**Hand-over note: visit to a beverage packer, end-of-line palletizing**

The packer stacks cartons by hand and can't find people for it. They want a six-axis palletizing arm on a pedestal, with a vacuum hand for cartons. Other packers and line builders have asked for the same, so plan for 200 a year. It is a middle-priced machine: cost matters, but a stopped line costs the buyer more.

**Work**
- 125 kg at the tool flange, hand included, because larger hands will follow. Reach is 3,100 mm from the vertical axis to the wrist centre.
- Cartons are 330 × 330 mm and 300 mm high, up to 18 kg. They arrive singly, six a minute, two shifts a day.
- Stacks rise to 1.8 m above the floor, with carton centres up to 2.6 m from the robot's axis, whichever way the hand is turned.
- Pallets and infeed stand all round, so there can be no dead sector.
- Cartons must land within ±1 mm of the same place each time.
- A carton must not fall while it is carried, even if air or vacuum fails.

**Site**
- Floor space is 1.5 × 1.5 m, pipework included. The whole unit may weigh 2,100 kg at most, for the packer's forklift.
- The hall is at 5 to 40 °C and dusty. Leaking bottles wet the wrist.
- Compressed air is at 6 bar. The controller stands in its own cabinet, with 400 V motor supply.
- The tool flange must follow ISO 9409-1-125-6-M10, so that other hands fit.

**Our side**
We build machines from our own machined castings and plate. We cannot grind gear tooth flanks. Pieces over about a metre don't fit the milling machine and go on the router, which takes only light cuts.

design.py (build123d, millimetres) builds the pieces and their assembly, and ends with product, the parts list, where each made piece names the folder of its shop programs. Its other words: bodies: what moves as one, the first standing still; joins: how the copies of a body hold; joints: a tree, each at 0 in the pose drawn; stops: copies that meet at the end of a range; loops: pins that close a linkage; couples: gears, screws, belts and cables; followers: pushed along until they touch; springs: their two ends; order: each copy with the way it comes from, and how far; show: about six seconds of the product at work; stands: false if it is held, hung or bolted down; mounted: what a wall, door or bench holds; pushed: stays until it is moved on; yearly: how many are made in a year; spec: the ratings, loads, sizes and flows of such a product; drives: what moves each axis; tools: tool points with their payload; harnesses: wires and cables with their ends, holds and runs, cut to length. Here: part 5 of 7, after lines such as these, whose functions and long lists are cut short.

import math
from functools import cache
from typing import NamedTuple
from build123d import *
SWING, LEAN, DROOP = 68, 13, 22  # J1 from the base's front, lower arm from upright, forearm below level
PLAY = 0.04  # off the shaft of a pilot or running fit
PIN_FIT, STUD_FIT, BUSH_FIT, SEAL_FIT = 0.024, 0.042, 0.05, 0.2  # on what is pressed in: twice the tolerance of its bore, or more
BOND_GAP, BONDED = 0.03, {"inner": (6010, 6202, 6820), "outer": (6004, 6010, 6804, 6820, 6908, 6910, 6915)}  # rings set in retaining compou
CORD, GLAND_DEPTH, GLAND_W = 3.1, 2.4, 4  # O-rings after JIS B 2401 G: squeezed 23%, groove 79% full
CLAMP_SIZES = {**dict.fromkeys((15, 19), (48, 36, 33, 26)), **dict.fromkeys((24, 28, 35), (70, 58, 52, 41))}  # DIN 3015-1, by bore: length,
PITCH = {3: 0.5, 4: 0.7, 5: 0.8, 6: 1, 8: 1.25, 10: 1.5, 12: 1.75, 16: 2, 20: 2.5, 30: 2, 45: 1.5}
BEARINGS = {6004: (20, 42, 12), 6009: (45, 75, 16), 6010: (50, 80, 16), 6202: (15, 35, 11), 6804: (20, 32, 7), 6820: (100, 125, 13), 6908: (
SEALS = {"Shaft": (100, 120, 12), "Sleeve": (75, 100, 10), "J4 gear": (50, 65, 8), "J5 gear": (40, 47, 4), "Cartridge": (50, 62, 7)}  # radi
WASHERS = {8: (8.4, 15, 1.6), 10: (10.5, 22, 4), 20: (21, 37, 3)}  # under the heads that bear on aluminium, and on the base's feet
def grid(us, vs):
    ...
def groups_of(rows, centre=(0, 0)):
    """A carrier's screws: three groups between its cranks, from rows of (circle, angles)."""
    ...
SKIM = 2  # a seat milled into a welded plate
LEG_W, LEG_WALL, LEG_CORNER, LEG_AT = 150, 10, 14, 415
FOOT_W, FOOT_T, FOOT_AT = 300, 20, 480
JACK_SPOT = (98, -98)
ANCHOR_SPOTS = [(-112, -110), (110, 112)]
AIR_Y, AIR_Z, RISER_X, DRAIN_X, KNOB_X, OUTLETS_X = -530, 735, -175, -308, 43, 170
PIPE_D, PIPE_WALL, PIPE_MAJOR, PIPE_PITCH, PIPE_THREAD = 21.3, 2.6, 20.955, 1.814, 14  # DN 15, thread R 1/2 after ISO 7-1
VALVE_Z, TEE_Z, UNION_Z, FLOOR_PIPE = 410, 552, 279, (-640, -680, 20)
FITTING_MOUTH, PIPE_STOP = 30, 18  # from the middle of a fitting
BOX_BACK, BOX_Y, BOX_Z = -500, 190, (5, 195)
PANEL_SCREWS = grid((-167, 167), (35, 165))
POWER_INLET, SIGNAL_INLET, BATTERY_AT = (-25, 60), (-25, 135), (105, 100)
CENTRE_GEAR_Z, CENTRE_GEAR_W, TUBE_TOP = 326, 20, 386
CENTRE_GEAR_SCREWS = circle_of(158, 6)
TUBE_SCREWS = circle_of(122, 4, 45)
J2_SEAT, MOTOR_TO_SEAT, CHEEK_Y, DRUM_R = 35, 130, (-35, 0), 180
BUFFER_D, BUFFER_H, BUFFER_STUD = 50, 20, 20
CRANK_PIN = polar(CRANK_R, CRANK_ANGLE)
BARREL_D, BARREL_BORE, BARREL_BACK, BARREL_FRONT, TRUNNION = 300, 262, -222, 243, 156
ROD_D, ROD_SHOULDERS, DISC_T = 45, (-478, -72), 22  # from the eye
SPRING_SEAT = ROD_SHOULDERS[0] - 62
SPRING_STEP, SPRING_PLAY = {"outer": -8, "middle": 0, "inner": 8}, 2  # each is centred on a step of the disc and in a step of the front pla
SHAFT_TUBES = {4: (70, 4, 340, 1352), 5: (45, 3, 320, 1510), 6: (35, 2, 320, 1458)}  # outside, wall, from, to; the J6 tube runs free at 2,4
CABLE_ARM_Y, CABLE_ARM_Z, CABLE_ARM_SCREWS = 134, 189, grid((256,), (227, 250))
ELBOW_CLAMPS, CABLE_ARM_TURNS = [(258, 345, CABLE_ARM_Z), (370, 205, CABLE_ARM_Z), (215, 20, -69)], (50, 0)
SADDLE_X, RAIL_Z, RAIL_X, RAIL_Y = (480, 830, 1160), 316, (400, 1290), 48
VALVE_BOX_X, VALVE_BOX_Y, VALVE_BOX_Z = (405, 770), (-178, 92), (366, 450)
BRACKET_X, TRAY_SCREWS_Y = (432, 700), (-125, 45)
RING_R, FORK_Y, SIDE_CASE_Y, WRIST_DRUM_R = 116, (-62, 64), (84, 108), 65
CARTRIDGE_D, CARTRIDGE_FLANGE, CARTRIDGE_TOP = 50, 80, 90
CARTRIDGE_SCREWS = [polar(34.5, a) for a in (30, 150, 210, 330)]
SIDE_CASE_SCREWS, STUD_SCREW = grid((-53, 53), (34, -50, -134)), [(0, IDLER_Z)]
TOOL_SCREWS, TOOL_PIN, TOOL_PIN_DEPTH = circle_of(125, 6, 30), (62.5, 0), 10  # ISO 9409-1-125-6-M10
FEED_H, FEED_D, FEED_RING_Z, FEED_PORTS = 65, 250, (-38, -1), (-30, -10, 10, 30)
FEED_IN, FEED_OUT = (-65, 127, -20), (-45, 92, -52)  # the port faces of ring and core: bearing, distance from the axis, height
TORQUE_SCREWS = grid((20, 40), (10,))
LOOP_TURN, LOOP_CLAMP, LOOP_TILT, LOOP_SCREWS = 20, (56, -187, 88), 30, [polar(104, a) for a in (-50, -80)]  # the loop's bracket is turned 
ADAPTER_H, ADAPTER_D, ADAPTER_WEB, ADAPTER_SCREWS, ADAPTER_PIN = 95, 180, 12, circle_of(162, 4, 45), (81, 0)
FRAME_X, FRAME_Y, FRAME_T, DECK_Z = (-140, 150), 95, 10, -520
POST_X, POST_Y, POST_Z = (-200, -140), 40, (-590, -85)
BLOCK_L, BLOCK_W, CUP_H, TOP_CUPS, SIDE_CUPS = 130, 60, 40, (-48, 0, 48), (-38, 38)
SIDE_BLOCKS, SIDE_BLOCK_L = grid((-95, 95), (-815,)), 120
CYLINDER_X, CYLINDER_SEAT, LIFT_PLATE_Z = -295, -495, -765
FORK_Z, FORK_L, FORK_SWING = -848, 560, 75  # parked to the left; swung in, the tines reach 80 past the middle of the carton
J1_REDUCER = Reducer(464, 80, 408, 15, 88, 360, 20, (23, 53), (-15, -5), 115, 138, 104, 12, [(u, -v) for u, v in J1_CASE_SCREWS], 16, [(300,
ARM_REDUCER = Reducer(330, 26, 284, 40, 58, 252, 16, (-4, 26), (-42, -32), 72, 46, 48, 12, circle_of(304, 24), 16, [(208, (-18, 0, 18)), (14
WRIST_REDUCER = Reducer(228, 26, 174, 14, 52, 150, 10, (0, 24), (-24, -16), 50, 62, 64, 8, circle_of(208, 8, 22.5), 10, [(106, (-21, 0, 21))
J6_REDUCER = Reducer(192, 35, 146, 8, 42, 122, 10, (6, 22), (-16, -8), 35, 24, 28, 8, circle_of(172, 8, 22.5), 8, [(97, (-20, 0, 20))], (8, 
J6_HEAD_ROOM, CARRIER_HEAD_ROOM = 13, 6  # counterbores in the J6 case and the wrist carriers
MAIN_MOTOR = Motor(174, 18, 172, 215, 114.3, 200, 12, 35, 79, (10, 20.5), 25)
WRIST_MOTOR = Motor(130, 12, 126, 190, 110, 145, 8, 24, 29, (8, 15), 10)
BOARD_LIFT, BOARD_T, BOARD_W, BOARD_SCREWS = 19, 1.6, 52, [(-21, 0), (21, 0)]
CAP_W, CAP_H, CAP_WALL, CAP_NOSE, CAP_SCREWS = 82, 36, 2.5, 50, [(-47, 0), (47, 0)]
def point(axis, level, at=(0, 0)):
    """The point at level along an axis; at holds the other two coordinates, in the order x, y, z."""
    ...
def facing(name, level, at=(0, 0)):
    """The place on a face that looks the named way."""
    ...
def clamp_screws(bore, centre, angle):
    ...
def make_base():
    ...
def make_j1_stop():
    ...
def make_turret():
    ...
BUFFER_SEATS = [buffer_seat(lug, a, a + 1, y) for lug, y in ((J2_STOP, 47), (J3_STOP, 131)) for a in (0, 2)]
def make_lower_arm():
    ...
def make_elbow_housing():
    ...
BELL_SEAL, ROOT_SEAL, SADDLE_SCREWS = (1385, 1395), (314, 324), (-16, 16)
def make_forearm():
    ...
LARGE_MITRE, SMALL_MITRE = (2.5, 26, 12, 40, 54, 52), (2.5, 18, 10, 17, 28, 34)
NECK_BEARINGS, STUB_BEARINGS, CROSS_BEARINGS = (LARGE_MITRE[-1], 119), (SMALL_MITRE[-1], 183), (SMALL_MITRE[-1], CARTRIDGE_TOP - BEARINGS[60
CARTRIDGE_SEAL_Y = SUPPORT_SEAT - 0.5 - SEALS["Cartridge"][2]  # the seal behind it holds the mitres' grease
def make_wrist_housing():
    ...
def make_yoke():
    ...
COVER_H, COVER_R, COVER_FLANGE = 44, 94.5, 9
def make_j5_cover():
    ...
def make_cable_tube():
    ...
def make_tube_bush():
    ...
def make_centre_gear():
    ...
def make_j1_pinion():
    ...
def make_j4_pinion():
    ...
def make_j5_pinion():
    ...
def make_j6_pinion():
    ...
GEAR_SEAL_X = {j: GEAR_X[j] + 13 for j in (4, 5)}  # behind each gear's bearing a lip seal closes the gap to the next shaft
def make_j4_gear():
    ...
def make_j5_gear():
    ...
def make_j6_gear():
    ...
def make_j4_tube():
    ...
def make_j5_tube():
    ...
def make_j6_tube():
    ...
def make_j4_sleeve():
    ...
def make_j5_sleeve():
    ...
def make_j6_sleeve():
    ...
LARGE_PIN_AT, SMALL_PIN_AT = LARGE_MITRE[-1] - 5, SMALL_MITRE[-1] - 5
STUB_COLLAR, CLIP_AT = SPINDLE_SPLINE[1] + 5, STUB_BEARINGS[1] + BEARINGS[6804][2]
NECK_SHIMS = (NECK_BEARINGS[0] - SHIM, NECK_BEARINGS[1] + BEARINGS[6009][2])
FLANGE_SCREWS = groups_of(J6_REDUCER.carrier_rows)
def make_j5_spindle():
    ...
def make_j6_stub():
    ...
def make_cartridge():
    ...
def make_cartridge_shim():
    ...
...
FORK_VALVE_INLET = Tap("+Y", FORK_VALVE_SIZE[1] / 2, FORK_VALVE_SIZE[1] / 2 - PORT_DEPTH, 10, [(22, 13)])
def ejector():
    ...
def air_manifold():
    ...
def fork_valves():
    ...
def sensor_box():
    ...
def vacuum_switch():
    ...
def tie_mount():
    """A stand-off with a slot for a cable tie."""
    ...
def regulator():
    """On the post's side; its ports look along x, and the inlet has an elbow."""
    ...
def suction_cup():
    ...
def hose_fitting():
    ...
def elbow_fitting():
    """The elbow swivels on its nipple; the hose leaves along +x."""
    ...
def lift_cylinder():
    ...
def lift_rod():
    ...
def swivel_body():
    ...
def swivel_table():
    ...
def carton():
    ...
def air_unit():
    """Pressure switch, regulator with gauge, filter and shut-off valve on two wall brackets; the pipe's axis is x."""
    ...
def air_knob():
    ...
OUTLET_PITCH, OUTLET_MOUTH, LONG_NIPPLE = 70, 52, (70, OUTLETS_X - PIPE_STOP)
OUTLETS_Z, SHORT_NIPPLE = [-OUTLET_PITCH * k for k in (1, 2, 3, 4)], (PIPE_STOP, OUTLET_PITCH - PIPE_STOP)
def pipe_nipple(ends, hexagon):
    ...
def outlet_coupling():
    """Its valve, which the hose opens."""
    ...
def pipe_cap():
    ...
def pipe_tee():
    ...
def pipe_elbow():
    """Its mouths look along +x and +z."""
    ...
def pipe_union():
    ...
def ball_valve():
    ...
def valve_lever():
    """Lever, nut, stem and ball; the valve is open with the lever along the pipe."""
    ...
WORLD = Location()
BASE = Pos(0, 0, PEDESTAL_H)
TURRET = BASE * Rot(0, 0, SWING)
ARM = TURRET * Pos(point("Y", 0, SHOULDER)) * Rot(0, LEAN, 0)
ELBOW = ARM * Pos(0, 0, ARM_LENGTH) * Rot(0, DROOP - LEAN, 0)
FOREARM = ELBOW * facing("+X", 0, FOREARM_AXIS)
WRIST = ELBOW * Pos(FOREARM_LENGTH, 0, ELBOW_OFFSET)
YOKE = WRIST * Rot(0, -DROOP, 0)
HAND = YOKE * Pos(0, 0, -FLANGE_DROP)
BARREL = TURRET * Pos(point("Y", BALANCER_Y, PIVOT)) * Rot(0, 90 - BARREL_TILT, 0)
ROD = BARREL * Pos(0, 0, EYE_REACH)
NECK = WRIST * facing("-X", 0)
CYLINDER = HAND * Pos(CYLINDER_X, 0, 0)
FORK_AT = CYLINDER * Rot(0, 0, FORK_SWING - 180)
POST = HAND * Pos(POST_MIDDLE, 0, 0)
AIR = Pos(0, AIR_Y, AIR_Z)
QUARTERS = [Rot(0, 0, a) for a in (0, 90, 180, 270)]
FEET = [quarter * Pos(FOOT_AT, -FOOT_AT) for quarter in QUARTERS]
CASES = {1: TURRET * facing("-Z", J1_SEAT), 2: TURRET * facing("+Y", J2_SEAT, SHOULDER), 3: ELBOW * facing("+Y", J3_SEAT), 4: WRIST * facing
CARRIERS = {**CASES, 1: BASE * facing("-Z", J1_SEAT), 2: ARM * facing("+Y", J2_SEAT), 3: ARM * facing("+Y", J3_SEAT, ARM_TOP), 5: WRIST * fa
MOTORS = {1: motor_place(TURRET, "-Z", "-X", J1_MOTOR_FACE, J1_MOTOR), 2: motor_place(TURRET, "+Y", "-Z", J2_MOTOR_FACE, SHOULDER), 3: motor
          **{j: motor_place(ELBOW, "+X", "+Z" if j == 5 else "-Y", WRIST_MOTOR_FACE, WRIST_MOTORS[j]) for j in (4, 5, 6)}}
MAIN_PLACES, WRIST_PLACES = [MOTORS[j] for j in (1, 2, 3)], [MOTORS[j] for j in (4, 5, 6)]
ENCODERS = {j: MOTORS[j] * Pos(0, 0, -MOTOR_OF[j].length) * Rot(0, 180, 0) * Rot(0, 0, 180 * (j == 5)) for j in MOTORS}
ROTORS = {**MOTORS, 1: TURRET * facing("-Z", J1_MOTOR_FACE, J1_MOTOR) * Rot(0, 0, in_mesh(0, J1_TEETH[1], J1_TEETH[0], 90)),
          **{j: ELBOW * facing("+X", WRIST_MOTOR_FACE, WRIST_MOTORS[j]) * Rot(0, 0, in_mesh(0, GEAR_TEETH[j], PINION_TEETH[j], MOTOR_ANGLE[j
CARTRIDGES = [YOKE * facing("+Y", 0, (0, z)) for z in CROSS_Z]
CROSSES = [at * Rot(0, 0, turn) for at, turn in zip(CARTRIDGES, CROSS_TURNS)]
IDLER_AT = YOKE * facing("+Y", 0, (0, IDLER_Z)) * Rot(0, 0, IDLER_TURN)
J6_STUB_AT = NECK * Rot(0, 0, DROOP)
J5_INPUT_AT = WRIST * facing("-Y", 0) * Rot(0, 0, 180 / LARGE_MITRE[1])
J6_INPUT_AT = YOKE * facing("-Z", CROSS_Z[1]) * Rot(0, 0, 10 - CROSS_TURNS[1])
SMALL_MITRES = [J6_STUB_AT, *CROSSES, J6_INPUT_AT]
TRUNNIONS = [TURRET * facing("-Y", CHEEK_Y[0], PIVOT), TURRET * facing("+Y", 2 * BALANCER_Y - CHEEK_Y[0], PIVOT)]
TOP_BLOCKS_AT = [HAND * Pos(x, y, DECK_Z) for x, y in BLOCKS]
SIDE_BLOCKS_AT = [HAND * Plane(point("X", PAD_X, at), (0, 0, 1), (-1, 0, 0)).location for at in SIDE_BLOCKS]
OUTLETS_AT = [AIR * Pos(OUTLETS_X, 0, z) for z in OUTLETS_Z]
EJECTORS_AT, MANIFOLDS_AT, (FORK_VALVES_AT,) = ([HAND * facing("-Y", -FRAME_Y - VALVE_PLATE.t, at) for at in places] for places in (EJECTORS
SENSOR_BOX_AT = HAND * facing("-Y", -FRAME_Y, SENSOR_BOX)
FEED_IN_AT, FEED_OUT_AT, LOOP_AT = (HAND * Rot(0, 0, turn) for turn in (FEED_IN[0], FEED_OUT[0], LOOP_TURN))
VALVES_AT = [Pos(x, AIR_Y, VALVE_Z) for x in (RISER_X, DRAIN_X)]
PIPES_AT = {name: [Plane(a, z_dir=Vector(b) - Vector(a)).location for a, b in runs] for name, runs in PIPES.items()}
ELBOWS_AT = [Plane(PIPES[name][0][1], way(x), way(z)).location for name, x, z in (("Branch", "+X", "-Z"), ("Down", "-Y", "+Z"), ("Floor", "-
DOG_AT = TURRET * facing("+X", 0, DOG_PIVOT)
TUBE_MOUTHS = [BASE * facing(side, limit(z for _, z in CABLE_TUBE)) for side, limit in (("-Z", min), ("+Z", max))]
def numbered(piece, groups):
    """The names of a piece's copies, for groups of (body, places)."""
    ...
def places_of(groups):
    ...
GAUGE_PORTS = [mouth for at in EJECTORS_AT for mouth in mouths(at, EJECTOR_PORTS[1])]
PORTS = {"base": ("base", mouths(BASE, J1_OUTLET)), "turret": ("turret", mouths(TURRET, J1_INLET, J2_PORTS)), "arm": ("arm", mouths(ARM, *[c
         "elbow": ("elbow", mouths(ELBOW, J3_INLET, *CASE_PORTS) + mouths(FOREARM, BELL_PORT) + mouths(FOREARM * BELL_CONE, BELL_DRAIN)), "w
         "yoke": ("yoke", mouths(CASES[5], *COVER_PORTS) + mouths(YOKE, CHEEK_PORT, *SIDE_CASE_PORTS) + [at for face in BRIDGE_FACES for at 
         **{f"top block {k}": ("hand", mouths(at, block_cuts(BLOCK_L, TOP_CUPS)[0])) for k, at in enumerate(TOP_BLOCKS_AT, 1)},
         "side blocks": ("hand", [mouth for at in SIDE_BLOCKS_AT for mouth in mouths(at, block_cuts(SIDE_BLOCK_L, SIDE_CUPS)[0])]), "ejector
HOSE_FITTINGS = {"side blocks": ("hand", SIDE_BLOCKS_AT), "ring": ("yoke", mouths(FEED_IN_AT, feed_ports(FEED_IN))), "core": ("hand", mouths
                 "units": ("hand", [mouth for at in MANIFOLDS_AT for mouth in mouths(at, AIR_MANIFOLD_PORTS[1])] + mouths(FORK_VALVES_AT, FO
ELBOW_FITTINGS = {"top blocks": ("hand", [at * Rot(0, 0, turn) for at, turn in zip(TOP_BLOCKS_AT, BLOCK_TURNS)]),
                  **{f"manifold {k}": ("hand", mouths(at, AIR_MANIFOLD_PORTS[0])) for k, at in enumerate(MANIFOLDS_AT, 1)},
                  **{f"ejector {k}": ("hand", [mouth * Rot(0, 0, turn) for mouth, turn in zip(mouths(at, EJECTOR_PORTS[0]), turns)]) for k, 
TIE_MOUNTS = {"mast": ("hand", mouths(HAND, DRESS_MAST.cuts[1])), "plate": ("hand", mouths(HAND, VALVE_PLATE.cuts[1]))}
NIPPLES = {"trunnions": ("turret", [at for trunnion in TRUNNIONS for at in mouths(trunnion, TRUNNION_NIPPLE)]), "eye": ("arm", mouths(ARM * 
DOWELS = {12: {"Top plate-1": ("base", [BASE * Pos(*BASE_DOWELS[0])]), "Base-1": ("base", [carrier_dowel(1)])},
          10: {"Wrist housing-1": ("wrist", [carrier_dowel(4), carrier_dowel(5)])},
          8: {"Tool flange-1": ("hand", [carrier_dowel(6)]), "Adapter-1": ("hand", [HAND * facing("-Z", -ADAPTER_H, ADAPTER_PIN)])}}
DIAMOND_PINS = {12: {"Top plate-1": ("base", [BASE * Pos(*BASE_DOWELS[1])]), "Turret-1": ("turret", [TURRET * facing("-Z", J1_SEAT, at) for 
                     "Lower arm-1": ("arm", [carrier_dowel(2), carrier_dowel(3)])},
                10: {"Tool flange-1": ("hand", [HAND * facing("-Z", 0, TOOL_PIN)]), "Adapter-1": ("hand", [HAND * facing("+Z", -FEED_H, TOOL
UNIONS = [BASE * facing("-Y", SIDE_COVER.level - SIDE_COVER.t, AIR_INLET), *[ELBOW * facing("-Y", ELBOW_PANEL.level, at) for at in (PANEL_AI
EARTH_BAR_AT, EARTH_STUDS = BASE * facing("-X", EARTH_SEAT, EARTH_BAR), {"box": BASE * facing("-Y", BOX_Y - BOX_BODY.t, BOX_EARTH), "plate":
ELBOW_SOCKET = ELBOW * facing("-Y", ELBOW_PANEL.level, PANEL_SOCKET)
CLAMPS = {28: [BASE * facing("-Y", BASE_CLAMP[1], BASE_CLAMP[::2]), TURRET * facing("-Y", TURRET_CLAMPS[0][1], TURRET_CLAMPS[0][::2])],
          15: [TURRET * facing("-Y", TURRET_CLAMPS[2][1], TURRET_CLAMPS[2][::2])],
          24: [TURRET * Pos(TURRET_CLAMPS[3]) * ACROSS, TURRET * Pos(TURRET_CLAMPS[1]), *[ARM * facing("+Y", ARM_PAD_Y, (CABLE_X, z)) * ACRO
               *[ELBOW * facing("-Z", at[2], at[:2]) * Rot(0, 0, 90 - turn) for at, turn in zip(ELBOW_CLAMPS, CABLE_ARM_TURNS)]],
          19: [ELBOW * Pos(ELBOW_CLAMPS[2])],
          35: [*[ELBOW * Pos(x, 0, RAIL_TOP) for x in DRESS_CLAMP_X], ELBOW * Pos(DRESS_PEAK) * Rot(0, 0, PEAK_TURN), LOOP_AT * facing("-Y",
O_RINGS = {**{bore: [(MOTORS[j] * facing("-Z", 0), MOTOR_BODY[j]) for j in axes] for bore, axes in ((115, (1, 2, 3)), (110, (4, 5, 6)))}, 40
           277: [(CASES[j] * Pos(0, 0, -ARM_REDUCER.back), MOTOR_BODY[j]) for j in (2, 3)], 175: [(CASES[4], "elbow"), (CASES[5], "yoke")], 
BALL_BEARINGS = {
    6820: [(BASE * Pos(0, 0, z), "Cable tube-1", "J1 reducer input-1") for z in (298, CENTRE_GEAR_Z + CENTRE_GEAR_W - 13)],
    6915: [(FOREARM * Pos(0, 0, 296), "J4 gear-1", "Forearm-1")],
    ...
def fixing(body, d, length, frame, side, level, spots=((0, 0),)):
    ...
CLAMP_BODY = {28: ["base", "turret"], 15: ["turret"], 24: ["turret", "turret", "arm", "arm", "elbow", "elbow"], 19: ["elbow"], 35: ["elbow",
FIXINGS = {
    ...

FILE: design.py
    "cable arm": fixing("elbow", 8, 20, ELBOW, "+Y", CABLE_ARM_Y + CABLE_ARM.t, CABLE_ARM_SCREWS),
    "rail": fixing("elbow", 8, 16, ELBOW, "+Z", RAIL_TOP, grid(SADDLE_X, SADDLE_SCREWS)),
    "tray": fixing("elbow", 6, 12, ELBOW, "+Z", VALVE_BOX_Z[0] + VALVE_TRAY.t, grid(BRACKET_X, TRAY_SCREWS_Y)),
    "manifold": fixing("elbow", 6, 12, ELBOW, "-Z", VALVE_BOX_Z[0], MANIFOLD_SCREWS),
    "J4 case": fixing("elbow", 8, 40, CASES[4], "+Z", WRIST_REDUCER.flange_t, WRIST_REDUCER.case_spots),
    **{f"J{j} carrier": fixing("wrist", 10, 80, CARRIERS[j], "-Z", CARRIER_HEAD_ROOM - WRIST_REDUCER.back, groups_of(WRIST_REDUCER.carrier_rows)) for j in (4, 5)},
    "J5 case": fixing("yoke", 8, 55, CASES[5], "-Z", -COVER_FLANGE - WASHERS[8][2], WRIST_REDUCER.case_spots),
    "J6 case": fixing("yoke", 8, 35, CASES[6], "+Z", J6_REDUCER.flange_t - J6_HEAD_ROOM, J6_REDUCER.case_spots),
    **{f"cartridge {k}": fixing("yoke", 5, 16, at, "+Z", CARTRIDGE_TOP, CARTRIDGE_SCREWS) for k, at in enumerate(CARTRIDGES, 1)},
    "side case": fixing("yoke", 6, 16, YOKE, "+Y", SIDE_CASE_Y[1] + SIDE_CASE_COVER.t, SIDE_CASE_SCREWS[::3] + SIDE_CASE_SCREWS[1::3] + STUD_SCREW),
    "torque arm": fixing("yoke", 6, 20, HAND, "+Y", TORQUE_ARM.level + TORQUE_ARM.t, TORQUE_ARM_SCREWS),
    "torque lug": fixing("yoke", 6, 16, HAND, "+Y", TORQUE_ARM.level + TORQUE_ARM.t, TORQUE_SCREWS),
    "loop bracket": fixing("yoke", 8, 20, LOOP_AT, "+Z", LOOP_BRACKET.level + LOOP_BRACKET.t, LOOP_SCREWS),
    "flange": fixing("hand", 8, 20, HAND, "-Z", 9, FLANGE_SCREWS),
    "adapter": fixing("hand", 10, 90, HAND, "-Z", -FEED_H - ADAPTER_WEB, TOOL_SCREWS),
    "frame": fixing("hand", 8, 25, HAND, "-Z", FRAME_TOP, ADAPTER_SCREWS),
    "roof": fixing("hand", 5, 25, HAND, "+Z", SKIM - ADAPTER_H, ROOF_SCREWS),
    "post": fixing("hand", 5, 16, HAND, "-X", POST_X[1] - POST_WALL, POST_SCREWS),
    "top blocks": fixing("hand", 6, 20, HAND, "+Z", DECK_TOP, DECK.cuts[0].spots),
    "side blocks": fixing("hand", 6, 20, HAND, "-X", PAD_X - FRAME_T, [(y, z + dz) for y, z in SIDE_BLOCKS for dz in BLOCK_SCREWS]),
    "valve plate": fixing("hand", 6, 16, HAND, "-Y", -FRAME_Y - VALVE_PLATE.t, VALVE_PLATE_SCREWS),
    **{f"ejector {k}": fixing("hand", 4, 45, at, "+Z", UNIT_H, EJECTOR_SCREWS) for k, at in enumerate(EJECTORS_AT, 1)},
    **{f"air manifold {k}": fixing("hand", 4, 10, at, "+Z", UNIT_EAR, AIR_MANIFOLD_SCREWS) for k, at in enumerate(MANIFOLDS_AT, 1)},
    "fork valves": fixing("hand", 4, 30, FORK_VALVES_AT, "+Z", BASE_BLOCK_H, FORK_VALVE_SCREWS),
    "sensor box": fixing("hand", 4, 30, SENSOR_BOX_AT, "+Z", BASE_BLOCK_H, SENSOR_BOX_SCREWS),
    "regulator": fixing("hand", 4, 10, POST, "-Y", -POST_Y - 4, REGULATOR_SCREWS),
    "cylinder": fixing("hand", 6, 30, HAND, "+Z", CYLINDER_SEAT + 20, CYLINDER_SCREWS),
    "swivel": fixing("lift", 6, 25, CYLINDER, "+Z", LIFT_PLATE_Z + 12, SWIVEL_SCREWS),
    "fork": fixing("fork", 6, 25, FORK_AT, "-Z", FORK_Z, FORK_SCREWS),
    **{f"clamp {bore}-{k}": fixing(body, 6, seat + 9, at, "+Z", seat, clamp_screws(bore, (0, 0), 90)) for bore, (*_, seat) in CLAMP_SIZES.items() for k, (at, body) in enumerate(zip(CLAMPS[bore], CLAMP_BODY[bore]), 1)},
}
CLINCHED = {"Box hood-1": ("base", [BASE * facing("+X", BOX_BACK, at) for at in PANEL_SCREWS]),
            "Elbow panel-1": ("elbow", [ELBOW * facing("-Z", ELBOW_CLAMPS[2][2] - ELBOW_PANEL.t, at) for at in ELBOW_PANEL.cuts[0].spots]),
            "Rail-1": ("elbow", [ELBOW * facing("-Z", RAIL_Z, at) for at in RAIL.cuts[0].spots]),
            **{f"Box bracket-{k}": ("elbow", [ELBOW * facing("-Z", VALVE_BOX_Z[0] - BOX_BRACKET.t, (x, y)) for y in TRAY_SCREWS_Y]) for k, x in enumerate(BRACKET_X, 1)}}
CLINCH_NUTS = numbered("Clinch nut", CLINCHED)
SCREWS, USED = {}, {}
for role, f in FIXINGS.items():
    earlier = USED.setdefault((f.d, f.length), [])
    SCREWS[role] = [f"Screw M{f.d}x{f.length}-{len(earlier) + k + 1}" for k in range(len(f.places))]
    earlier += f.places
WASHER_OF = {"J5 case": "Cover washer", "forearm": "Forearm washer", "base": "Washer M20"}
UNDER_HEADS = {role: [f"{name}-{k}" for k, _ in enumerate(SCREWS[role], 1)] for role, name in WASHER_OF.items()}


def washers(role):
    bore, d, t = WASHERS[FIXINGS[role].d]
    return [place * Pos(0, 0, -t) * plain_ring(bore, d, t) for place in FIXINGS[role].places]


def screws(d, length):
    return [place * cap_screw(d, length) for place in USED[d, length]]


def o_rings(bore):
    return [place * Pos(0, 0, -GLAND_DEPTH / 2) * o_ring(bore) for place, _ in O_RINGS[bore]]


def dowels(d):
    return at_each(places_of(DOWELS[d]), Pos(0, 0, -d) * pin(d, 0, 2 * d))


def at_each(places, piece):
    return [place * piece for place in places]


if __name__ == "__main__":
    arm_cases, arm_carriers = [CASES[2], CASES[3]], [CARRIERS[2], CARRIERS[3]]
    wrist_cases, wrist_carriers = [CASES[4], CASES[5]], [CARRIERS[4], CARRIERS[5]]
    seats = {number: [row[0] for row in rows] for number, rows in BALL_BEARINGS.items()}
    assembly = Compound(children=[
        *at_each(FEET, make_foot_plate()),  # Foot plate
        *at_each([quarter * Pos(LEG_AT, -LEG_AT) for quarter in QUARTERS], make_leg()),  # Leg
        WORLD * make_air_panel(),  # Air panel-1
        *at_each(QUARTERS[1:], make_side_panel()),  # Side panel
        BASE * make_top_plate(),  # Top plate-1
        *[foot * Pos(*at, 55) * pin(16, -55, 0) for foot in FEET for at in ANCHOR_SPOTS],  # Anchor stud
        *[foot * Pos(*at, FOOT_T) * plain_ring(17, 30, 3) for foot in FEET for at in ANCHOR_SPOTS],  # Washer M16
        *[foot * Pos(*at, FOOT_T + 3) * nut(16, 24, 14.8) for foot in FEET for at in ANCHOR_SPOTS],  # Nut M16
        *[foot * Pos(*JACK_SPOT, FOOT_T) * nut(20, 30, 18) for foot in FEET],  # Nut M20
        AIR * air_unit(),  # Air unit-1
        AIR * Pos(KNOB_X, 0, 0) * air_knob(),  # Air unit knob-1
        AIR * facing("+X", 0) * pipe_nipple(LONG_NIPPLE, 22),  # Long nipple-1
        AIR * Pos(OUTLETS_X, 0, 0) * Rot(0, 180, 0) * pipe_elbow(),  # Outlet elbow-1
        *at_each([AIR * facing("-Z", z, (OUTLETS_X, 0)) for z in (0, *OUTLETS_Z)], pipe_nipple(SHORT_NIPPLE, 6)),  # Short nipple
        *at_each([at * Rot(0, 0, 180) for at in OUTLETS_AT], pipe_tee()),  # Outlet tee
        *at_each([at * facing("+X", 0) for at in OUTLETS_AT], outlet_coupling()),  # Outlet coupling

        OUTLETS_AT[-1] * Pos(0, 0, -OUTLET_PITCH) * pipe_cap(),  # Outlet cap-1
        *at_each(PIPES_AT["Riser"], make_riser_pipe()),  # Riser pipe
        *at_each(PIPES_AT["Branch"], make_branch_pipe()),  # Branch pipe
        *at_each(PIPES_AT["Valve"], make_valve_pipe()),  # Valve pipe
        *at_each(PIPES_AT["Union"], make_union_pipe()),  # Union pipe
        *at_each(PIPES_AT["Down"], make_down_pipe()),  # Down pipe
        *at_each(PIPES_AT["Floor"], make_floor_pipe()),  # Floor pipe
        *at_each(PIPES_AT["Supply"], make_supply_pipe()),  # Supply pipe
        Pos(RISER_X, AIR_Y, TEE_Z) * pipe_tee(),  # Tee-1
        *at_each(ELBOWS_AT, pipe_elbow()),  # Pipe elbow
        Pos(RISER_X, AIR_Y, UNION_Z) * pipe_union(),  # Pipe union-1
        *at_each(VALVES_AT, ball_valve()),  # Ball valve
        *at_each([VALVES_AT[0], VALVES_AT[1] * Rot(0, 90, 0)], valve_lever()),  # Ball valve lever

        BASE * make_base(),  # Base-1
        BASE * make_j1_stop(),  # J1 stop-1
        BASE * make_side_cover(),  # Side cover-1
        BASE * make_box_body(),  # Box body-1
        BASE * make_box_hood(),  # Box hood-1
        BASE * make_connector_plate(),  # Connector plate-1
        *at_each([BASE * facing("-X", INLET_FACE, at) for at in (POWER_INLET, SIGNAL_INLET)], inlet()),  # Inlet
        BASE * facing("-X", INLET_FACE, BATTERY_AT) * battery_case(),  # Battery case-1
        EARTH_BAR_AT * earth_bar(),  # Earth bar-1
        *at_each(EARTH_STUDS.values(), plain_ring(6.4, 11, TOOTHED_T)),  # Toothed washer
        *at_each(UNIONS, bulkhead(8, 26)),  # Bulkhead union
        ELBOW_SOCKET * bulkhead(0, 22),  # Hand socket-1
        ELBOW_SOCKET * hand_plug(),  # Hand plug-1
        *[at * Pos(0, 0, -9) * nut(20, 24, 6) for at in (*UNIONS, ELBOW_SOCKET)],  # Panel nut
        BASE * make_cable_tube(),  # Cable tube-1
        *at_each(TUBE_MOUTHS, make_tube_bush()),  # Tube bush
        CASES[1] * reducer_case(J1_REDUCER),  # J1 reducer case-1
        CARRIERS[1] * reducer_carrier(J1_REDUCER),  # J1 reducer carrier-1
        *main_bearings(J1_REDUCER, [CASES[1]]),  # J1 reducer bearing
        *cycloid_discs(J1_REDUCER, [CARRIERS[1]]),  # J1 reducer disc
        *crankshafts(J1_REDUCER, [CARRIERS[1]]),  # J1 reducer crank
        TURRET * j1_input(),  # J1 reducer input-1
        TURRET * Pos(0, 0, CENTRE_GEAR_Z) * make_centre_gear(),  # Centre gear-1

        TURRET * make_turret(),  # Turret-1
        TURRET * Pos(0, 0, TUBE_TOP - 12) * lip_seal("Shaft"),  # Shaft seal-1
        TURRET * make_cable_guard(),  # Cable guard-1
        TURRET * make_j1_dog(),  # J1 dog-1
        DOG_AT * make_dog_bush(),  # Dog bush-1
        TURRET * make_j1_pointer(),  # J1 pointer-1
        *at_each(arm_cases, reducer_case(ARM_REDUCER)),  # Arm reducer case
        *at_each(arm_carriers, reducer_carrier(ARM_REDUCER)),  # Arm reducer carrier
        *main_bearings(ARM_REDUCER, arm_cases),  # Arm reducer bearing
        *cycloid_discs(ARM_REDUCER, arm_carriers),  # Arm reducer disc
        *crankshafts(ARM_REDUCER, arm_carriers),  # Arm reducer crank
        *at_each([MOTORS[j] * Pos(0, 0, MOTOR_TO_SEAT) for j in (2, 3)], arm_input()),  # Arm reducer input
        ARM * make_lower_arm(),  # Lower arm-1
        *at_each([ARM * at for at in BUFFER_SEATS], buffer()),  # Buffer

        BARREL * make_barrel(),  # Barrel-1
        BARREL * make_barrel_cover(),  # Barrel cover-1
        BARREL * make_front_plate(),  # Front plate-1
        BARREL * make_rod_guide(),  # Rod guide-1
        BARREL * Pos(0, 0, GUIDE_FLANGE - WIPER[1]) * plain_ring(ROD_D - 2 * PLAY, WIPER[0] + SEAL_FIT, WIPER[1]),  # Rod wiper-1
        *[BARREL * facing(side, level) * bush(25) for side, level in (("+Y", -TRUNNION), ("-Y", TRUNNION))],  # Trunnion bush
        *[BARREL * facing(side, level) * plain_ring(40.2, 60, THRUST_WASHER_T) for side, level in (("-Y", -TRUNNION), ("+Y", TRUNNION))],  # Thrust washer
        *at_each(TRUNNIONS, make_trunnion_pin()),  # Trunnion pin
        ROD * make_balancer_rod(),  # Balancer rod-1
        ROD * make_spring_disc(),  # Spring disc-1
        ROD * facing("-Z", ROD_SHOULDERS[0] - DISC_T) * nut(30, 46, 24),  # Rod nut-1
        ROD * Pos(0, 0, SPRING_SEAT + SPRING_STEP["outer"]) * make_outer_spring(),  # Outer spring-1
        ROD * Pos(0, 0, SPRING_SEAT + SPRING_STEP["middle"]) * make_middle_spring(),  # Middle spring-1
        ROD * Pos(0, 0, SPRING_SEAT + SPRING_STEP["inner"]) * make_inner_spring(),  # Inner spring-1
        ROD * make_rod_eye(),  # Rod eye-1
        ROD * facing("+Y", -30) * bush(60),  # Eye bush-1
        ARM * facing("+Y", 0, CRANK_PIN) * make_eye_pin(),  # Eye pin-1
        ARM * Pos(point("Y", 0, CRANK_PIN)) * make_keeper(),  # Keeper-1

        *at_each(MAIN_PLACES, motor_frame(MAIN_MOTOR)),  # Main motor frame
        *at_each(MAIN_PLACES, motor_winding(MAIN_MOTOR)),  # Main motor stator
        *at_each([ROTORS[j] for j in (1, 2, 3)], motor_rotor(MAIN_MOTOR)),  # Main motor rotor
        *at_each(MAIN_PLACES, motor_brake(MAIN_MOTOR)),  # Main motor brake
        *at_each(MAIN_PLACES, motor_cover(MAIN_MOTOR)),  # Main motor cover
        *motor_bearings(MAIN_MOTOR, MAIN_PLACES),  # Main motor bearing
        *at_each(WRIST_PLACES, motor_frame(WRIST_MOTOR)),  # Wrist motor frame
        *at_each(WRIST_PLACES, motor_winding(WRIST_MOTOR)),  # Wrist motor stator
        *at_each([ROTORS[j] for j in (4, 5, 6)], motor_rotor(WRIST_MOTOR)),  # Wrist motor rotor
        *at_each(WRIST_PLACES, motor_brake(WRIST_MOTOR)),  # Wrist motor brake
        *at_each(WRIST_PLACES, motor_cover(WRIST_MOTOR)),  # Wrist motor cover
        *motor_bearings(WRIST_MOTOR, WRIST_PLACES),  # Wrist motor bearing
        *at_each([at * Pos(0, 0, BOARD_LIFT + BOARD_T) * Rot(0, 180, 0) for at in ENCODERS.values()], make_encoder_board()),  # Encoder board
        *at_each(ENCODERS.values(), encoder_socket()),  # Encoder socket
        *at_each(ENCODERS.values(), make_encoder_cap()),  # Encoder cap
        ROTORS[1] * make_j1_pinion(),  # J1 pinion-1
        ROTORS[4] * make_j4_pinion(),  # J4 pinion-1
        ROTORS[5] * make_j5_pinion(),  # J5 pinion-1
        ROTORS[6] * make_j6_pinion(),  # J6 pinion-1
        ROTORS[1] * Pos(0, 0, MAIN_MOTOR.shaft_end + 1) * plain_ring(13, 40, 7),  # Washer M12-1
        *[ROTORS[j] * Pos(0, 0, WRIST_MOTOR.shaft_end + 1) * plain_ring(8.4, 30, 5) for j in (4, 5, 6)],  # Washer M8

        ELBOW * make_elbow_housing(),  # Elbow housing-1
        ELBOW * make_elbow_panel(),  # Elbow panel-1
        ELBOW * make_cable_arm(),  # Cable arm-1
        FOREARM * make_j4_gear(),  # J4 gear-1
        FOREARM * make_j5_gear(),  # J5 gear-1
        FOREARM * make_j6_gear(),  # J6 gear-1
        FOREARM * make_j4_tube(),  # J4 tube-1
        FOREARM * make_j5_tube(),  # J5 tube-1
        FOREARM * make_j6_tube(),  # J6 tube-1
        FOREARM * Pos(0, 0, SHAFT_TUBES[4][3]) * make_j4_sleeve(),  # J4 sleeve-1
        FOREARM * Pos(0, 0, SHAFT_TUBES[5][3]) * make_j5_sleeve(),  # J5 sleeve-1
        FOREARM * Pos(0, 0, SHAFT_TUBES[6][3]) * Rot(0, 0, -DROOP) * make_j6_sleeve(),  # J6 sleeve-1
        FOREARM * Pos(0, 0, GEAR_SEAL_X[4]) * lip_seal("J4 gear"),  # J4 gear seal-1
        FOREARM * Pos(0, 0, GEAR_SEAL_X[5]) * lip_seal("J5 gear"),  # J5 gear seal-1
        FOREARM * make_forearm(),  # Forearm-1
        *at_each([FOREARM * Pos(0, 0, z) for z, _ in (BELL_SEAL, ROOT_SEAL)], lip_seal("Sleeve")),  # Sleeve seal
        ELBOW * make_rail(),  # Rail-1
        ELBOW * make_dress_arm(),  # Dress arm-1
        *at_each([ELBOW * Pos(x, 0, 0) for x in BRACKET_X], make_box_bracket()),  # Box bracket
        ELBOW * make_valve_tray(),  # Valve tray-1
        ELBOW * Pos(0, 0, VALVE_BOX_Z[0] + VALVE_TRAY.t) * valve_manifold(),  # Valve manifold-1

        *at_each(wrist_cases, reducer_case(WRIST_REDUCER)),  # Wrist reducer case
        *at_each(wrist_carriers, reducer_carrier(WRIST_REDUCER)),  # Wrist reducer carrier
        *main_bearings(WRIST_REDUCER, wrist_cases),  # Wrist reducer bearing
        *cycloid_discs(WRIST_REDUCER, wrist_carriers),  # Wrist reducer disc
        *crankshafts(WRIST_REDUCER, wrist_carriers),  # Wrist reducer crank
        CASES[4] * j4_input(),  # J4 reducer input-1
        J5_INPUT_AT * j5_input(),  # J5 reducer input-1
        CASES[5] * Pos(0, 0, -32) * plain_ring(30, 42 - BOND_GAP, 7),  # J5 reducer input bearing-1
        WRIST * make_wrist_housing(),  # Wrist housing-1
        WRIST * facing("+Y", CARTRIDGE_SEAL_Y) * lip_seal("Cartridge"),  # Cartridge seal-1
        NECK * make_j5_spindle(),  # J5 spindle-1
        *at_each([NECK * Pos(0, 0, z) for z in NECK_SHIMS], make_neck_shim()),  # Neck shim
        NECK * make_inner_spacer(),  # Inner spacer-1
        NECK * make_outer_spacer(),  # Outer spacer-1
        NECK * Pos(0, 0, NECK_BEARINGS[1] + BEARINGS[6009][2]) * lock_nut(),  # Lock nut-1
        NECK * make_retainer(),  # Retainer-1
        J6_STUB_AT * make_j6_stub(),  # J6 stub-1
        J6_STUB_AT * Pos(0, 0, CLIP_AT) * circlip(),  # Circlip-1
        *at_each([NECK, J5_INPUT_AT], mitre(LARGE_MITRE, LARGE_PIN_AT)),  # Large mitre gear
        *[at * facing(side, level, (0, LARGE_PIN_AT)) * pin(5 + PIN_FIT, 0, 12) for at in (NECK, J5_INPUT_AT) for side, level in (("+X", 14), ("-X", -14))],  # Pin 5x12
        *at_each(SMALL_MITRES, mitre(SMALL_MITRE, SMALL_PIN_AT)),  # Small mitre gear
        *[at * facing("+X", -13, (0, SMALL_PIN_AT)) * pin(5 + PIN_FIT, 0, 26) for at in SMALL_MITRES],  # Pin 5x26
        YOKE * make_yoke(),  # Yoke-1
        CASES[5] * make_j5_cover(),  # J5 cover-1
        *at_each(CROSSES, make_cross_shaft()),  # Cross shaft
        *at_each(CROSSES, make_cross_spacer()),  # Cross spacer
        *at_each(CARTRIDGES, make_cartridge()),  # Cartridge
        *at_each(CARTRIDGES, make_cartridge_shim()),  # Cartridge shim
        IDLER_AT * make_idler(),  # Idler-1
        IDLER_AT * make_idler_stud(),  # Idler stud-1
        YOKE * make_side_case_cover(),  # Side case cover-1
        CASES[6] * reducer_case(J6_REDUCER),  # J6 reducer case-1
        CARRIERS[6] * reducer_carrier(J6_REDUCER),  # J6 reducer carrier-1
        *main_bearings(J6_REDUCER, [CASES[6]]),  # J6 reducer bearing
        *cycloid_discs(J6_REDUCER, [CARRIERS[6]]),  # J6 reducer disc
        *crankshafts(J6_REDUCER, [CARRIERS[6]]),  # J6 reducer crank
        J6_INPUT_AT * j6_input(),  # J6 reducer input-1
        HAND * make_tool_flange(),  # Tool flange-1

        HAND * feed_ring(),  # Feed-through ring-1
        HAND * feed_core(),  # Feed-through core-1
        HAND * make_torque_arm(),  # Torque arm-1
        LOOP_AT * make_loop_bracket(),  # Loop bracket-1
        HAND * make_adapter(),  # Adapter-1
        HAND * make_frame_roof(),  # Frame roof-1
        *at_each([HAND * Pos(0, y, 0) for y in (-FRAME_Y, FRAME_Y - FRAME_T)], make_frame_side()),  # Frame side
        HAND * make_dress_mast(),  # Dress mast-1
        HAND * make_deck(),  # Deck-1
        POST * make_post(),  # Post-1
        POST * regulator(),  # Regulator-1
        *at_each([HAND * Pos(0, y, 0) for y in (POST_Y, -POST_Y - FRAME_T)], make_pad_leg()),  # Pad leg
        *at_each([HAND * Pos(0, 0, PAD_MIDDLE) * Rot(turn, 0, 0) for turn in (0, 180)], make_pad_plate()),  # Pad plate
        HAND * make_cylinder_shelf(),  # Cylinder shelf-1
        *at_each(TOP_BLOCKS_AT, make_top_block()),  # Top block
        *at_each(SIDE_BLOCKS_AT, make_side_block()),  # Side block
        *at_each([at * Pos(x, 0, -BLOCK_W) for blocks, cups in ((TOP_BLOCKS_AT, TOP_CUPS), (SIDE_BLOCKS_AT, SIDE_CUPS)) for at in blocks for x in cups], suction_cup()),  # Suction cup
        *at_each(places_of(HOSE_FITTINGS), hose_fitting()),  # Hose fitting
        *at_each(places_of(ELBOW_FITTINGS), elbow_fitting()),  # Elbow fitting
        HAND * make_valve_plate(),  # Valve plate-1
        *at_each(EJECTORS_AT, ejector()),  # Ejector
        *at_each(MANIFOLDS_AT, air_manifold()),  # Air manifold
        FORK_VALVES_AT * fork_valves(),  # Fork valves-1
        GAUGE_PORTS[0] * vacuum_switch(),  # Vacuum switch-1
        SENSOR_BOX_AT * sensor_box(),  # Sensor box-1
        *at_each(places_of(TIE_MOUNTS), tie_mount()),  # Tie mount
        CYLINDER * Pos(0, 0, CYLINDER_SEAT) * lift_cylinder(),  # Lift cylinder-1
        CYLINDER * Pos(0, 0, CYLINDER_SEAT) * lift_rod(),  # Lift rod-1
        CYLINDER * swivel_body(),  # Swivel body-1
        FORK_AT * swivel_table(),  # Swivel table-1
        FORK_AT * make_fork(),  # Fork-1
        FORK_AT * make_swing_key(),  # Swing key-1
        HAND * carton(),  # Carton-1

        *at_each(CLAMPS[15], cable_clamp(15)),  # Clamp 15
        *at_each(CLAMPS[19], cable_clamp(19)),  # Clamp 19
        *at_each(CLAMPS[24], cable_clamp(24)),  # Clamp 24
        *at_each(CLAMPS[28], cable_clamp(28)),  # Clamp 28
        *at_each(CLAMPS[35], cable_clamp(35)),  # Clamp 35
        *at_each(places_of(PORTS), pin(10, -10, 0)),  # Plug M10
        *at_each(places_of(NIPPLES), grease_nipple()),  # Grease nipple
        *dowels(8),  # Pin 8x16
        *dowels(10),  # Pin 10x20
        *dowels(12),  # Pin 12x24
        *at_each(places_of(DIAMOND_PINS[10]), diamond_pin(10)),  # Diamond pin 10x20
        *at_each(places_of(DIAMOND_PINS[12]), diamond_pin(12)),  # Diamond pin 12x24
        *o_rings(110),  # O-ring 110
        *o_rings(115),  # O-ring 115
        *o_rings(146),  # O-ring 146
        *o_rings(175),  # O-ring 175
        *o_rings(277),  # O-ring 277
        *o_rings(408),  # O-ring 408
        *at_each(places_of(CLINCHED), clinch_nut()),  # Clinch nut
        *at_each(seats[6004], inner_ring(6004)),  # Bearing 6004 inner
        *at_each(seats[6004], outer_ring(6004)),  # Bearing 6004 outer
        *at_each(seats[6009], inner_ring(6009)),  # Bearing 6009 inner
        *at_each(seats[6009], outer_ring(6009)),  # Bearing 6009 outer
        *at_each(seats[6010], inner_ring(6010)),  # Bearing 6010 inner
        *at_each(seats[6010], outer_ring(6010)),  # Bearing 6010 outer
        *at_each(seats[6202], inner_ring(6202)),  # Bearing 6202 inner
        *at_each(seats[6202], outer_ring(6202)),  # Bearing 6202 outer
        *at_each(seats[6804], inner_ring(6804)),  # Bearing 6804 inner
        *at_each(seats[6804], outer_ring(6804)),  # Bearing 6804 outer
        *at_each(seats[6820], inner_ring(6820)),  # Bearing 6820 inner
        *at_each(seats[6820], outer_ring(6820)),  # Bearing 6820 outer
        *at_each(seats[6908], inner_ring(6908)),  # Bearing 6908 inner
        *at_each(seats[6908], outer_ring(6908)),  # Bearing 6908 outer
        *at_each(seats[6910], inner_ring(6910)),  # Bearing 6910 inner
        *at_each(seats[6910], outer_ring(6910)),  # Bearing 6910 outer
        *at_each(seats[6915], inner_ring(6915)),  # Bearing 6915 inner
        *at_each(seats[6915], outer_ring(6915)),  # Bearing 6915 outer
        *washers("J5 case"),  # Cover washer
        *washers("forearm"),  # Forearm washer
        *washers("base"),  # Washer M20
        *screws(3, 8),  # Screw M3x8
        *screws(4, 10),  # Screw M4x10
        *screws(4, 30),  # Screw M4x30
        *screws(4, 45),  # Screw M4x45
        *screws(5, 16),  # Screw M5x16
        *screws(5, 25),  # Screw M5x25
        *screws(6, 12),  # Screw M6x12
        *screws(6, 16),  # Screw M6x16
        *screws(6, 20),  # Screw M6x20
        *screws(6, 25),  # Screw M6x25
        *screws(6, 30),  # Screw M6x30
        *screws(6, 35),  # Screw M6x35
        *screws(6, 50),  # Screw M6x50
        *screws(8, 16),  # Screw M8x16
        *screws(8, 20),  # Screw M8x20
        *screws(8, 25),  # Screw M8x25
        *screws(8, 30),  # Screw M8x30
        *screws(8, 35),  # Screw M8x35
        *screws(8, 40),  # Screw M8x40
        *screws(8, 55),  # Screw M8x55
        *screws(8, 60),  # Screw M8x60
        *screws(10, 45),  # Screw M10x45
        *screws(10, 80),  # Screw M10x80
        *screws(10, 90),  # Screw M10x90
        *screws(12, 25),  # Screw M12x25
        *screws(12, 35),  # Screw M12x35
        *screws(12, 50),  # Screw M12x50
        *screws(12, 80),  # Screw M12x80
        *screws(16, 50),  # Screw M16x50
        *screws(16, 55),  # Screw M16x55
        *screws(20, 50),  # Screw M20x50
        *screws(20, 55),  # Screw M20x55
    ])


# ================================================================ product
YELLOW, CREAM, GREY, RED = "#f2d000 paint", "#e2dccd paint", "#4b4e54 paint", "#cc2233 plastic"
S235, S355, CASE_STEEL, IRON, ALUMINIUM = "mild steel S235", "structural steel S355", "case-hardening steel 16MnCr5", "ductile iron", "aluminium 6061-T6"
MADE = [
    (S235, CREAM, "Foot plate, Leg, Air panel, Side panel, Top plate"),
    (S235, "white paint", ", ".join(f"{name} pipe" for name in PIPES)),
    ("cast iron", GREY, "Base"),
    (S235, GREY, "Side cover, Box body, Box hood, Connector plate"),
    (IRON, YELLOW, "Turret, Lower arm, Elbow housing, Barrel, Front plate"),
    ("aluminium A356", YELLOW, "Forearm, Wrist housing, Yoke"),
    (ALUMINIUM, YELLOW, "J5 cover"),
    (S235, YELLOW, "Cable guard, J1 pointer, Barrel cover, Elbow panel, Cable arm, Rail, Box bracket, Side case cover"),
    (S355, "black paint", "Dress arm"),
    ("stainless steel 304", "stainless steel", "Valve tray, Cartridge shim, Neck shim"),
    (CASE_STEEL, "steel", "Centre gear, J1 pinion, J4 pinion, J5 pinion, J6 pinion, J4 gear, J5 gear, J6 gear, J4 sleeve, J5 sleeve, J6 sleeve, Cross shaft, Idler"),
    (S355, "steel", "Cable tube, J4 tube, J5 tube, J6 tube, Spring disc, Inner spacer, Outer spacer, Retainer, Cross spacer"),
    (S355, "blackened steel", "Rod eye, Keeper, J1 stop"),
    (S355, YELLOW, "J1 dog"),
    ("alloy steel 42CrMo4", "blackened steel", "Trunnion pin, Eye pin, Dog bush, Tool flange"),
    ("alloy steel 42CrMo4", "steel", "Balancer rod, J5 spindle, J6 stub, Idler stud, Cartridge"),
    ("phosphor bronze", "bronze", "Rod guide"),
    ("spring steel", "blackened steel", "Outer spring, Middle spring, Inner spring"),
    ("acetal (POM)", "black plastic", "Tube bush"),
    ("PBT-GF30", RED, "Encoder cap"),
    ("FR4", "green plastic", "Encoder board"),
    (ALUMINIUM, "aluminium", "Adapter, Frame roof, Frame side, Dress mast, Deck, Post, Pad leg, Pad plate, Cylinder shelf, Fork, Swing key"),
    (ALUMINIUM, "black paint", "Top block, Side block"),
    (ALUMINIUM, "aluminium", "Valve plate"),
    (S235, "zinc steel", "Loop bracket, Torque arm"),
]


def threads(d, side, top, floor, spots=((0, 0),), male=False, pitch=None):
    return [{"male": male, "d": d, "pitch": pitch or PITCH[d], "from": list(point(side, top, at)), "to": list(point(side, floor, at))} for at in spots]


def threads_of(*taps, turn=0):
    """The threads of a bought unit's tapped holes, turned about z."""
    swung = lambda p: [round(c, 4) for c in Vector(p).rotate(Axis.Z, turn)]
    return [{**t, "from": swung(t["from"]), "to": swung(t["to"])} for tap in taps for t in threads(tap.d, tap.way, tap.top, tap.floor, tap.spots)]


def bought(name, finish, grams, tapped=None, material=None):
    return {"bought": name, "finish": finish, "grams": round(grams), **({"threads": tapped} if tapped else {}), **({"material": material} if material else {})}

def reducer_pieces(name, r, rated, inputs):
    sold_as = f"cycloidal reducer with main bearings and seal, {rated} N m, ratio {r.ratio}"
    tapped = [] if r is WRIST_REDUCER else threads(r.carrier_screw, "Z", r.out, r.out - carrier_thread(r), groups_of(r.carrier_rows))
    j1 = r is J1_REDUCER
    return {f"{name} reducer case": bought(sold_as, "blackened steel", 1000 * r.kg[0], j1 and threads(12, "Z", 0, 30, r.case_spots)),
            f"{name} reducer carrier": bought(sold_as, "blackened steel", 1000 * r.kg[1], tapped + j1 * threads(6, "Z", r.out, r.out - 16, TUBE_SCREWS)),
            **{f"{name} reducer {part}": bought(sold_as, "steel", 1000 * kg) for part, kg in zip(("bearing", "disc", "crank"), r.kg[2:])},
            **{f"{n} reducer input": bought(sold_as, "steel", grams, j1 and threads(8, "Z", CENTRE_GEAR_Z, 312, CENTRE_GEAR_SCREWS)) for n, grams in inputs.items()}}


def motor_pieces(name, m, rating):
    sold_as, g = f"AC servo motor 400 V {rating} 4000 rpm with 90 V brake", 1000 * m.kg
    cover_threads = threads(3, "Z", -m.length - BOARD_LIFT, 9 - m.length - BOARD_LIFT, BOARD_SCREWS) + threads(4, "Z", -m.length, 10 - m.length, CAP_SCREWS) + threads(3, "Z", -m.length, 8 - m.length, COVER_SOCKET_HOLES)
    return {f"{name} motor frame": bought(sold_as, "black paint", 0.25 * g), f"{name} motor stator": bought(sold_as, "copper", 0.32 * g),
            f"{name} motor rotor": bought(sold_as, "steel", 0.23 * g, threads(m.screw, "Z", m.shaft_end, m.shaft_end - 26)),
            f"{name} motor brake": bought(sold_as, "zinc steel", 0.14 * g), f"{name} motor cover": bought(sold_as, "#cc2233 paint", 0.04 * g, cover_threads), f"{name} motor bearing": bought(sold_as, "steel", 0.01 * g)}


def pipe_thread(side, top, floor, at=(0, 0), male=False):
    return threads(PIPE_MAJOR, side, top, floor, [at], male, PIPE_PITCH)  # with thread sealant


def panel_thread(top, floor, male=False):
    return threads(20, "Z", top, floor, male=male, pitch=1.5)


def fitting_threads(*sides):
    return [t for side in sides for t in pipe_thread(side, int(side[0] + "1") * FITTING_MOUTH, int(side[0] + "1") * 14)]


AIR_UNIT, BALL_VALVE = "air service unit: pressure switch, regulator, filter and shut-off valve, 10 bar", "brass ball valve Rp 1/2"
FEED_THROUGH = "rotary feed-through for an ISO 9409-1-125 flange, 4 air passages of 10 bar and 8 slip rings of 60 V 2 A"
PORT_THREAD = threads(10, "Z", 0, -FITTING_THREAD, male=True)
LIFT = "air cylinder with ball-bushing guide unit, rod lock and position sensor, bore 40, stroke 350"
SWIVEL = "air rotary actuator with a table on crossed rollers (150 N m tilt), two shock absorbers of 1 J, meter-out speed controllers and end switch, 5 N m"
PIECES = {
    **{name: {"folder": name.lower().replace(" ", "_"), "material": material, "finish": finish} for material, finish, names in MADE for name in names.split(", ")},
    **reducer_pieces("J1", J1_REDUCER, 4400, {"J1": 2200}), **reducer_pieces("Arm", ARM_REDUCER, 4900, {"Arm": 1000}), **reducer_pieces("Wrist", WRIST_REDUCER, 900, {"J4": 920, "J5": 2200}), **reducer_pieces("J6", J6_REDUCER, 500, {"J6": 290}),
    **motor_pieces("Main", MAIN_MOTOR, "5.5 kW 30 N m"), **motor_pieces("Wrist", WRIST_MOTOR, "2.5 kW 8 N m"),
    **{f"Screw M{d}x{length}": {"bought": f"ISO4762 M{d}x{length}"} for d, length in USED},
    **{f"Bearing {n} {side}": {"bought": f"BEARING {n}"} if n in (6004, 6202, 6804) else {"bought": "ball bearing {} {}x{}x{}".format(n, *BEARINGS[n]), "finish": "steel", "material": "steel"} for n in BEARINGS for side in ("inner", "outer")},
    **{f"O-ring {bore}": {"bought": f"ORING {bore}x{CORD}"} for bore in O_RINGS},
    "Anchor stud": {"bought": "ROD M16x55"},  # bonded anchors that go on 125 deep into the floor
    "Clinch nut": {"bought": "CLINCH M6"}, "Washer M16": {"bought": "ISO7089 M16"}, "Nut M16": {"bought": "ISO4032 M16"}, "Nut M20": {"bought": "ISO4032 M20"}, "Plug M10": {"bought": "ISO4026 M10x10"},
    **{f"Pin {size}": bought(f"hardened oversize dowel pin {size}", "steel", 2, material="steel") for size in ("5x26", "5x12")}, **{f"Pin {d}x{2 * d}": {"bought": f"ISO2338 {d}x{2 * d}"} for d in DOWELS},
    **{f"Diamond pin {d}x{2 * d}": {"bought": f"hardened diamond locating pin {d}x{2 * d}, with a press shank", "finish": "steel", "material": "steel"} for d in DIAMOND_PINS},
    "Grease nipple": bought("grease nipple DIN 71412 A M8", "zinc steel", 4, threads(8, "Z", 0, -5.5, male=True)),
    "Circlip": bought("circlip DIN 471 20x1.2", "blackened steel", 1, material="spring steel"),
    "Buffer": bought("polyurethane stop buffer 50x20, 92 Shore A, with M10 stud", "black rubber", 85, threads(10, "Z", 0, -BUFFER_STUD, male=True)),
    "Rod wiper": bought("metal-cased rod wiper 45x53x7", "black rubber", 12, material="rubber NBR"), "Regulator": bought("pressure regulator with reverse flow, set to 3 bar", "black plastic", 180),
    "Washer M12": bought("hardened shaft-end washer 13x40x7", "blackened steel", 62), "Washer M8": bought("hardened shaft-end washer 8.4x30x5", "blackened steel", 26),
    **{f"{name} washer": bought("hardened washer {}x{}x{}, captive on its screw".format(*WASHERS[d]), "blackened steel", grams) for name, d, grams in (("Cover", 8, 2), ("Forearm", 10, 9))}, "Washer M20": {"bought": "ISO7089 M20"},
    "Rod nut": bought("hexagon nut DIN 934 M30x2", "blackened steel", 220, threads(30, "Z", 0, 24)),
    "Lock nut": bought("lock nut KM9 M45x1.5", "steel", 115, threads(45, "Z", 0, 10)),
    "Panel nut": bought("panel nut M20x1.5", "nickel", 10, panel_thread(0, 6)),
    **{f"{name} seal": bought("radial shaft seal {}x{}x{}".format(*sizes), "black rubber", grams, material="rubber NBR") for (name, sizes), grams in zip(SEALS.items(), (70, 55, 20, 4, 14))},
    "Trunnion bush": bought("grooved bronze plain bush 40x48x25", "bronze", 120, material="bronze"), "Eye bush": bought("grooved bronze plain bush 40x48x60", "bronze", 290, material="bronze"),
    "Thrust washer": bought("bronze thrust washer 40x60x1.5", "bronze", 20, material="bronze"),
    "Air unit": bought(AIR_UNIT, "light grey paint", 2400, pipe_thread("X", 82, 66) + pipe_thread("Z", -30, -14, (RISER_X, 0))), "Air unit knob": bought(AIR_UNIT, RED, 40),
    **{f"{name} nipple": bought(f"galvanised hexagon nipple R 1/2, {last - first} long", "zinc steel", grams, pipe_thread("Z", first, first + PIPE_THREAD, male=True) + pipe_thread("Z", last, last - PIPE_THREAD, male=True))
       for name, (first, last), grams in (("Long", LONG_NIPPLE, 160), ("Short", SHORT_NIPPLE, 60))},
    "Outlet elbow": bought("galvanised pipe elbow Rp 1/2", "zinc steel", 90, fitting_threads("+X", "+Z")), "Outlet tee": bought("galvanised pipe tee Rp 1/2", "zinc steel", 130, fitting_threads("+Z", "-Z", "-X")),
    "Outlet coupling": bought("self-sealing push-in fitting R 1/2 for 10 mm hose", "nickel", 55, pipe_thread("Z", PIPE_STOP, FITTING_MOUTH + 1, male=True)), "Outlet cap": bought("galvanised pipe cap Rp 1/2", "zinc steel", 80, fitting_threads("+Z")),
    "Tee": bought("malleable pipe tee Rp 1/2", "white paint", 130, fitting_threads("+Z", "-Z", "-X")),
    "Pipe elbow": bought("malleable pipe elbow Rp 1/2", "white paint", 90, fitting_threads("+X", "+Z")), "Pipe union": bought("malleable pipe union Rp 1/2", "white paint", 190, fitting_threads("+Z", "-Z")),
    "Ball valve": bought(BALL_VALVE, "brass", 220, fitting_threads("+Z", "-Z")), "Ball valve lever": bought(BALL_VALVE, "#1f5fa8 plastic", 30),
    "Large mitre gear": bought("hardened mitre gear, module 2.5, 26 teeth", "steel", 260, material="steel"), "Small mitre gear": bought("hardened mitre gear, module 2.5, 18 teeth", "steel", 105, material="steel"),
    "Encoder socket": bought("right-angle board socket M12, 8 poles, with screw flange", "black plastic", 22),
    "Inlet": bought("heavy-duty bulkhead connector, size 24B, modular, 46 poles and a leading PE contact bonded to the shell, 500 V", "grey paint", 380), "Battery case": bought("panel battery case with four 1.5 V D cells and a 0.5 A fuse", "black plastic", 720),
    "Earth bar": bought("brass earth bar with 10 screw terminals to 6 mm2", "brass", 170), "Toothed washer": {"bought": "toothed lock washer DIN 6798 A 6.4", "finish": "zinc steel", "material": "spring steel"},
    "Bulkhead union": bought("push-in bulkhead union for 10 mm hose", "nickel", 60, panel_thread(0, -18, True)),
    "Hand socket": bought("panel socket, 12 poles", "nickel", 50, panel_thread(0, -18, True)), "Hand plug": bought("angled hood plug, 12 poles", "#9aa6b8 paint", 120),
    "Valve manifold": bought("solenoid valve manifold, 4 stations, 24 V 4 W", "black plastic", 2300, threads(6, "Z", 0, 12, MANIFOLD_SCREWS)),
    "Feed-through ring": bought(FEED_THROUGH, "aluminium", 3200, [t for turn, tap in FEED_RING_TAPS for t in threads_of(tap, turn=turn)]),
    "Feed-through core": bought(FEED_THROUGH, "aluminium", 3400, threads_of(feed_ports(FEED_OUT), turn=FEED_OUT[0])),
    "Ejector": bought("two-stage vacuum ejector with silencer and blow-off port, nozzle 1.2, -85 kPa, 100 l/min", "black plastic", 190, threads_of(*EJECTOR_PORTS)),
    "Air manifold": bought("air distributor block, one inlet and three outlets", "black paint", 220, threads_of(*AIR_MANIFOLD_PORTS)),
    "Fork valves": bought("solenoid valve manifold, 2 stations (5/3 and 5/2), push-in outlets for 6 mm hose, 24 V 1 W", "black plastic", 420, threads_of(FORK_VALVE_INLET)),
    "Vacuum switch": bought("screw-in vacuum switch with lead, 24 V", "black plastic", 25, PORT_THREAD),
    "Sensor box": bought("passive sensor and actuator distribution box, five M8 sockets of 4 poles, M12 trunk of 12 poles, 24 V 2 A", "black plastic", 130),
    "Tie mount": bought("cable tie stand-off with M5 stud", "black plastic", 5, threads(5, "Z", 0, -5, male=True)),
    "Suction cup": bought("bellows suction cup 46 mm with M10 stem", "white plastic", 35, threads(10, "Z", 0, 10, male=True)),
    "Hose fitting": bought("push-in fitting M10 for 8 mm hose", "nickel", 18, PORT_THREAD), "Elbow fitting": bought("push-in swivel elbow M10 for 8 mm hose", "nickel", 24, PORT_THREAD),
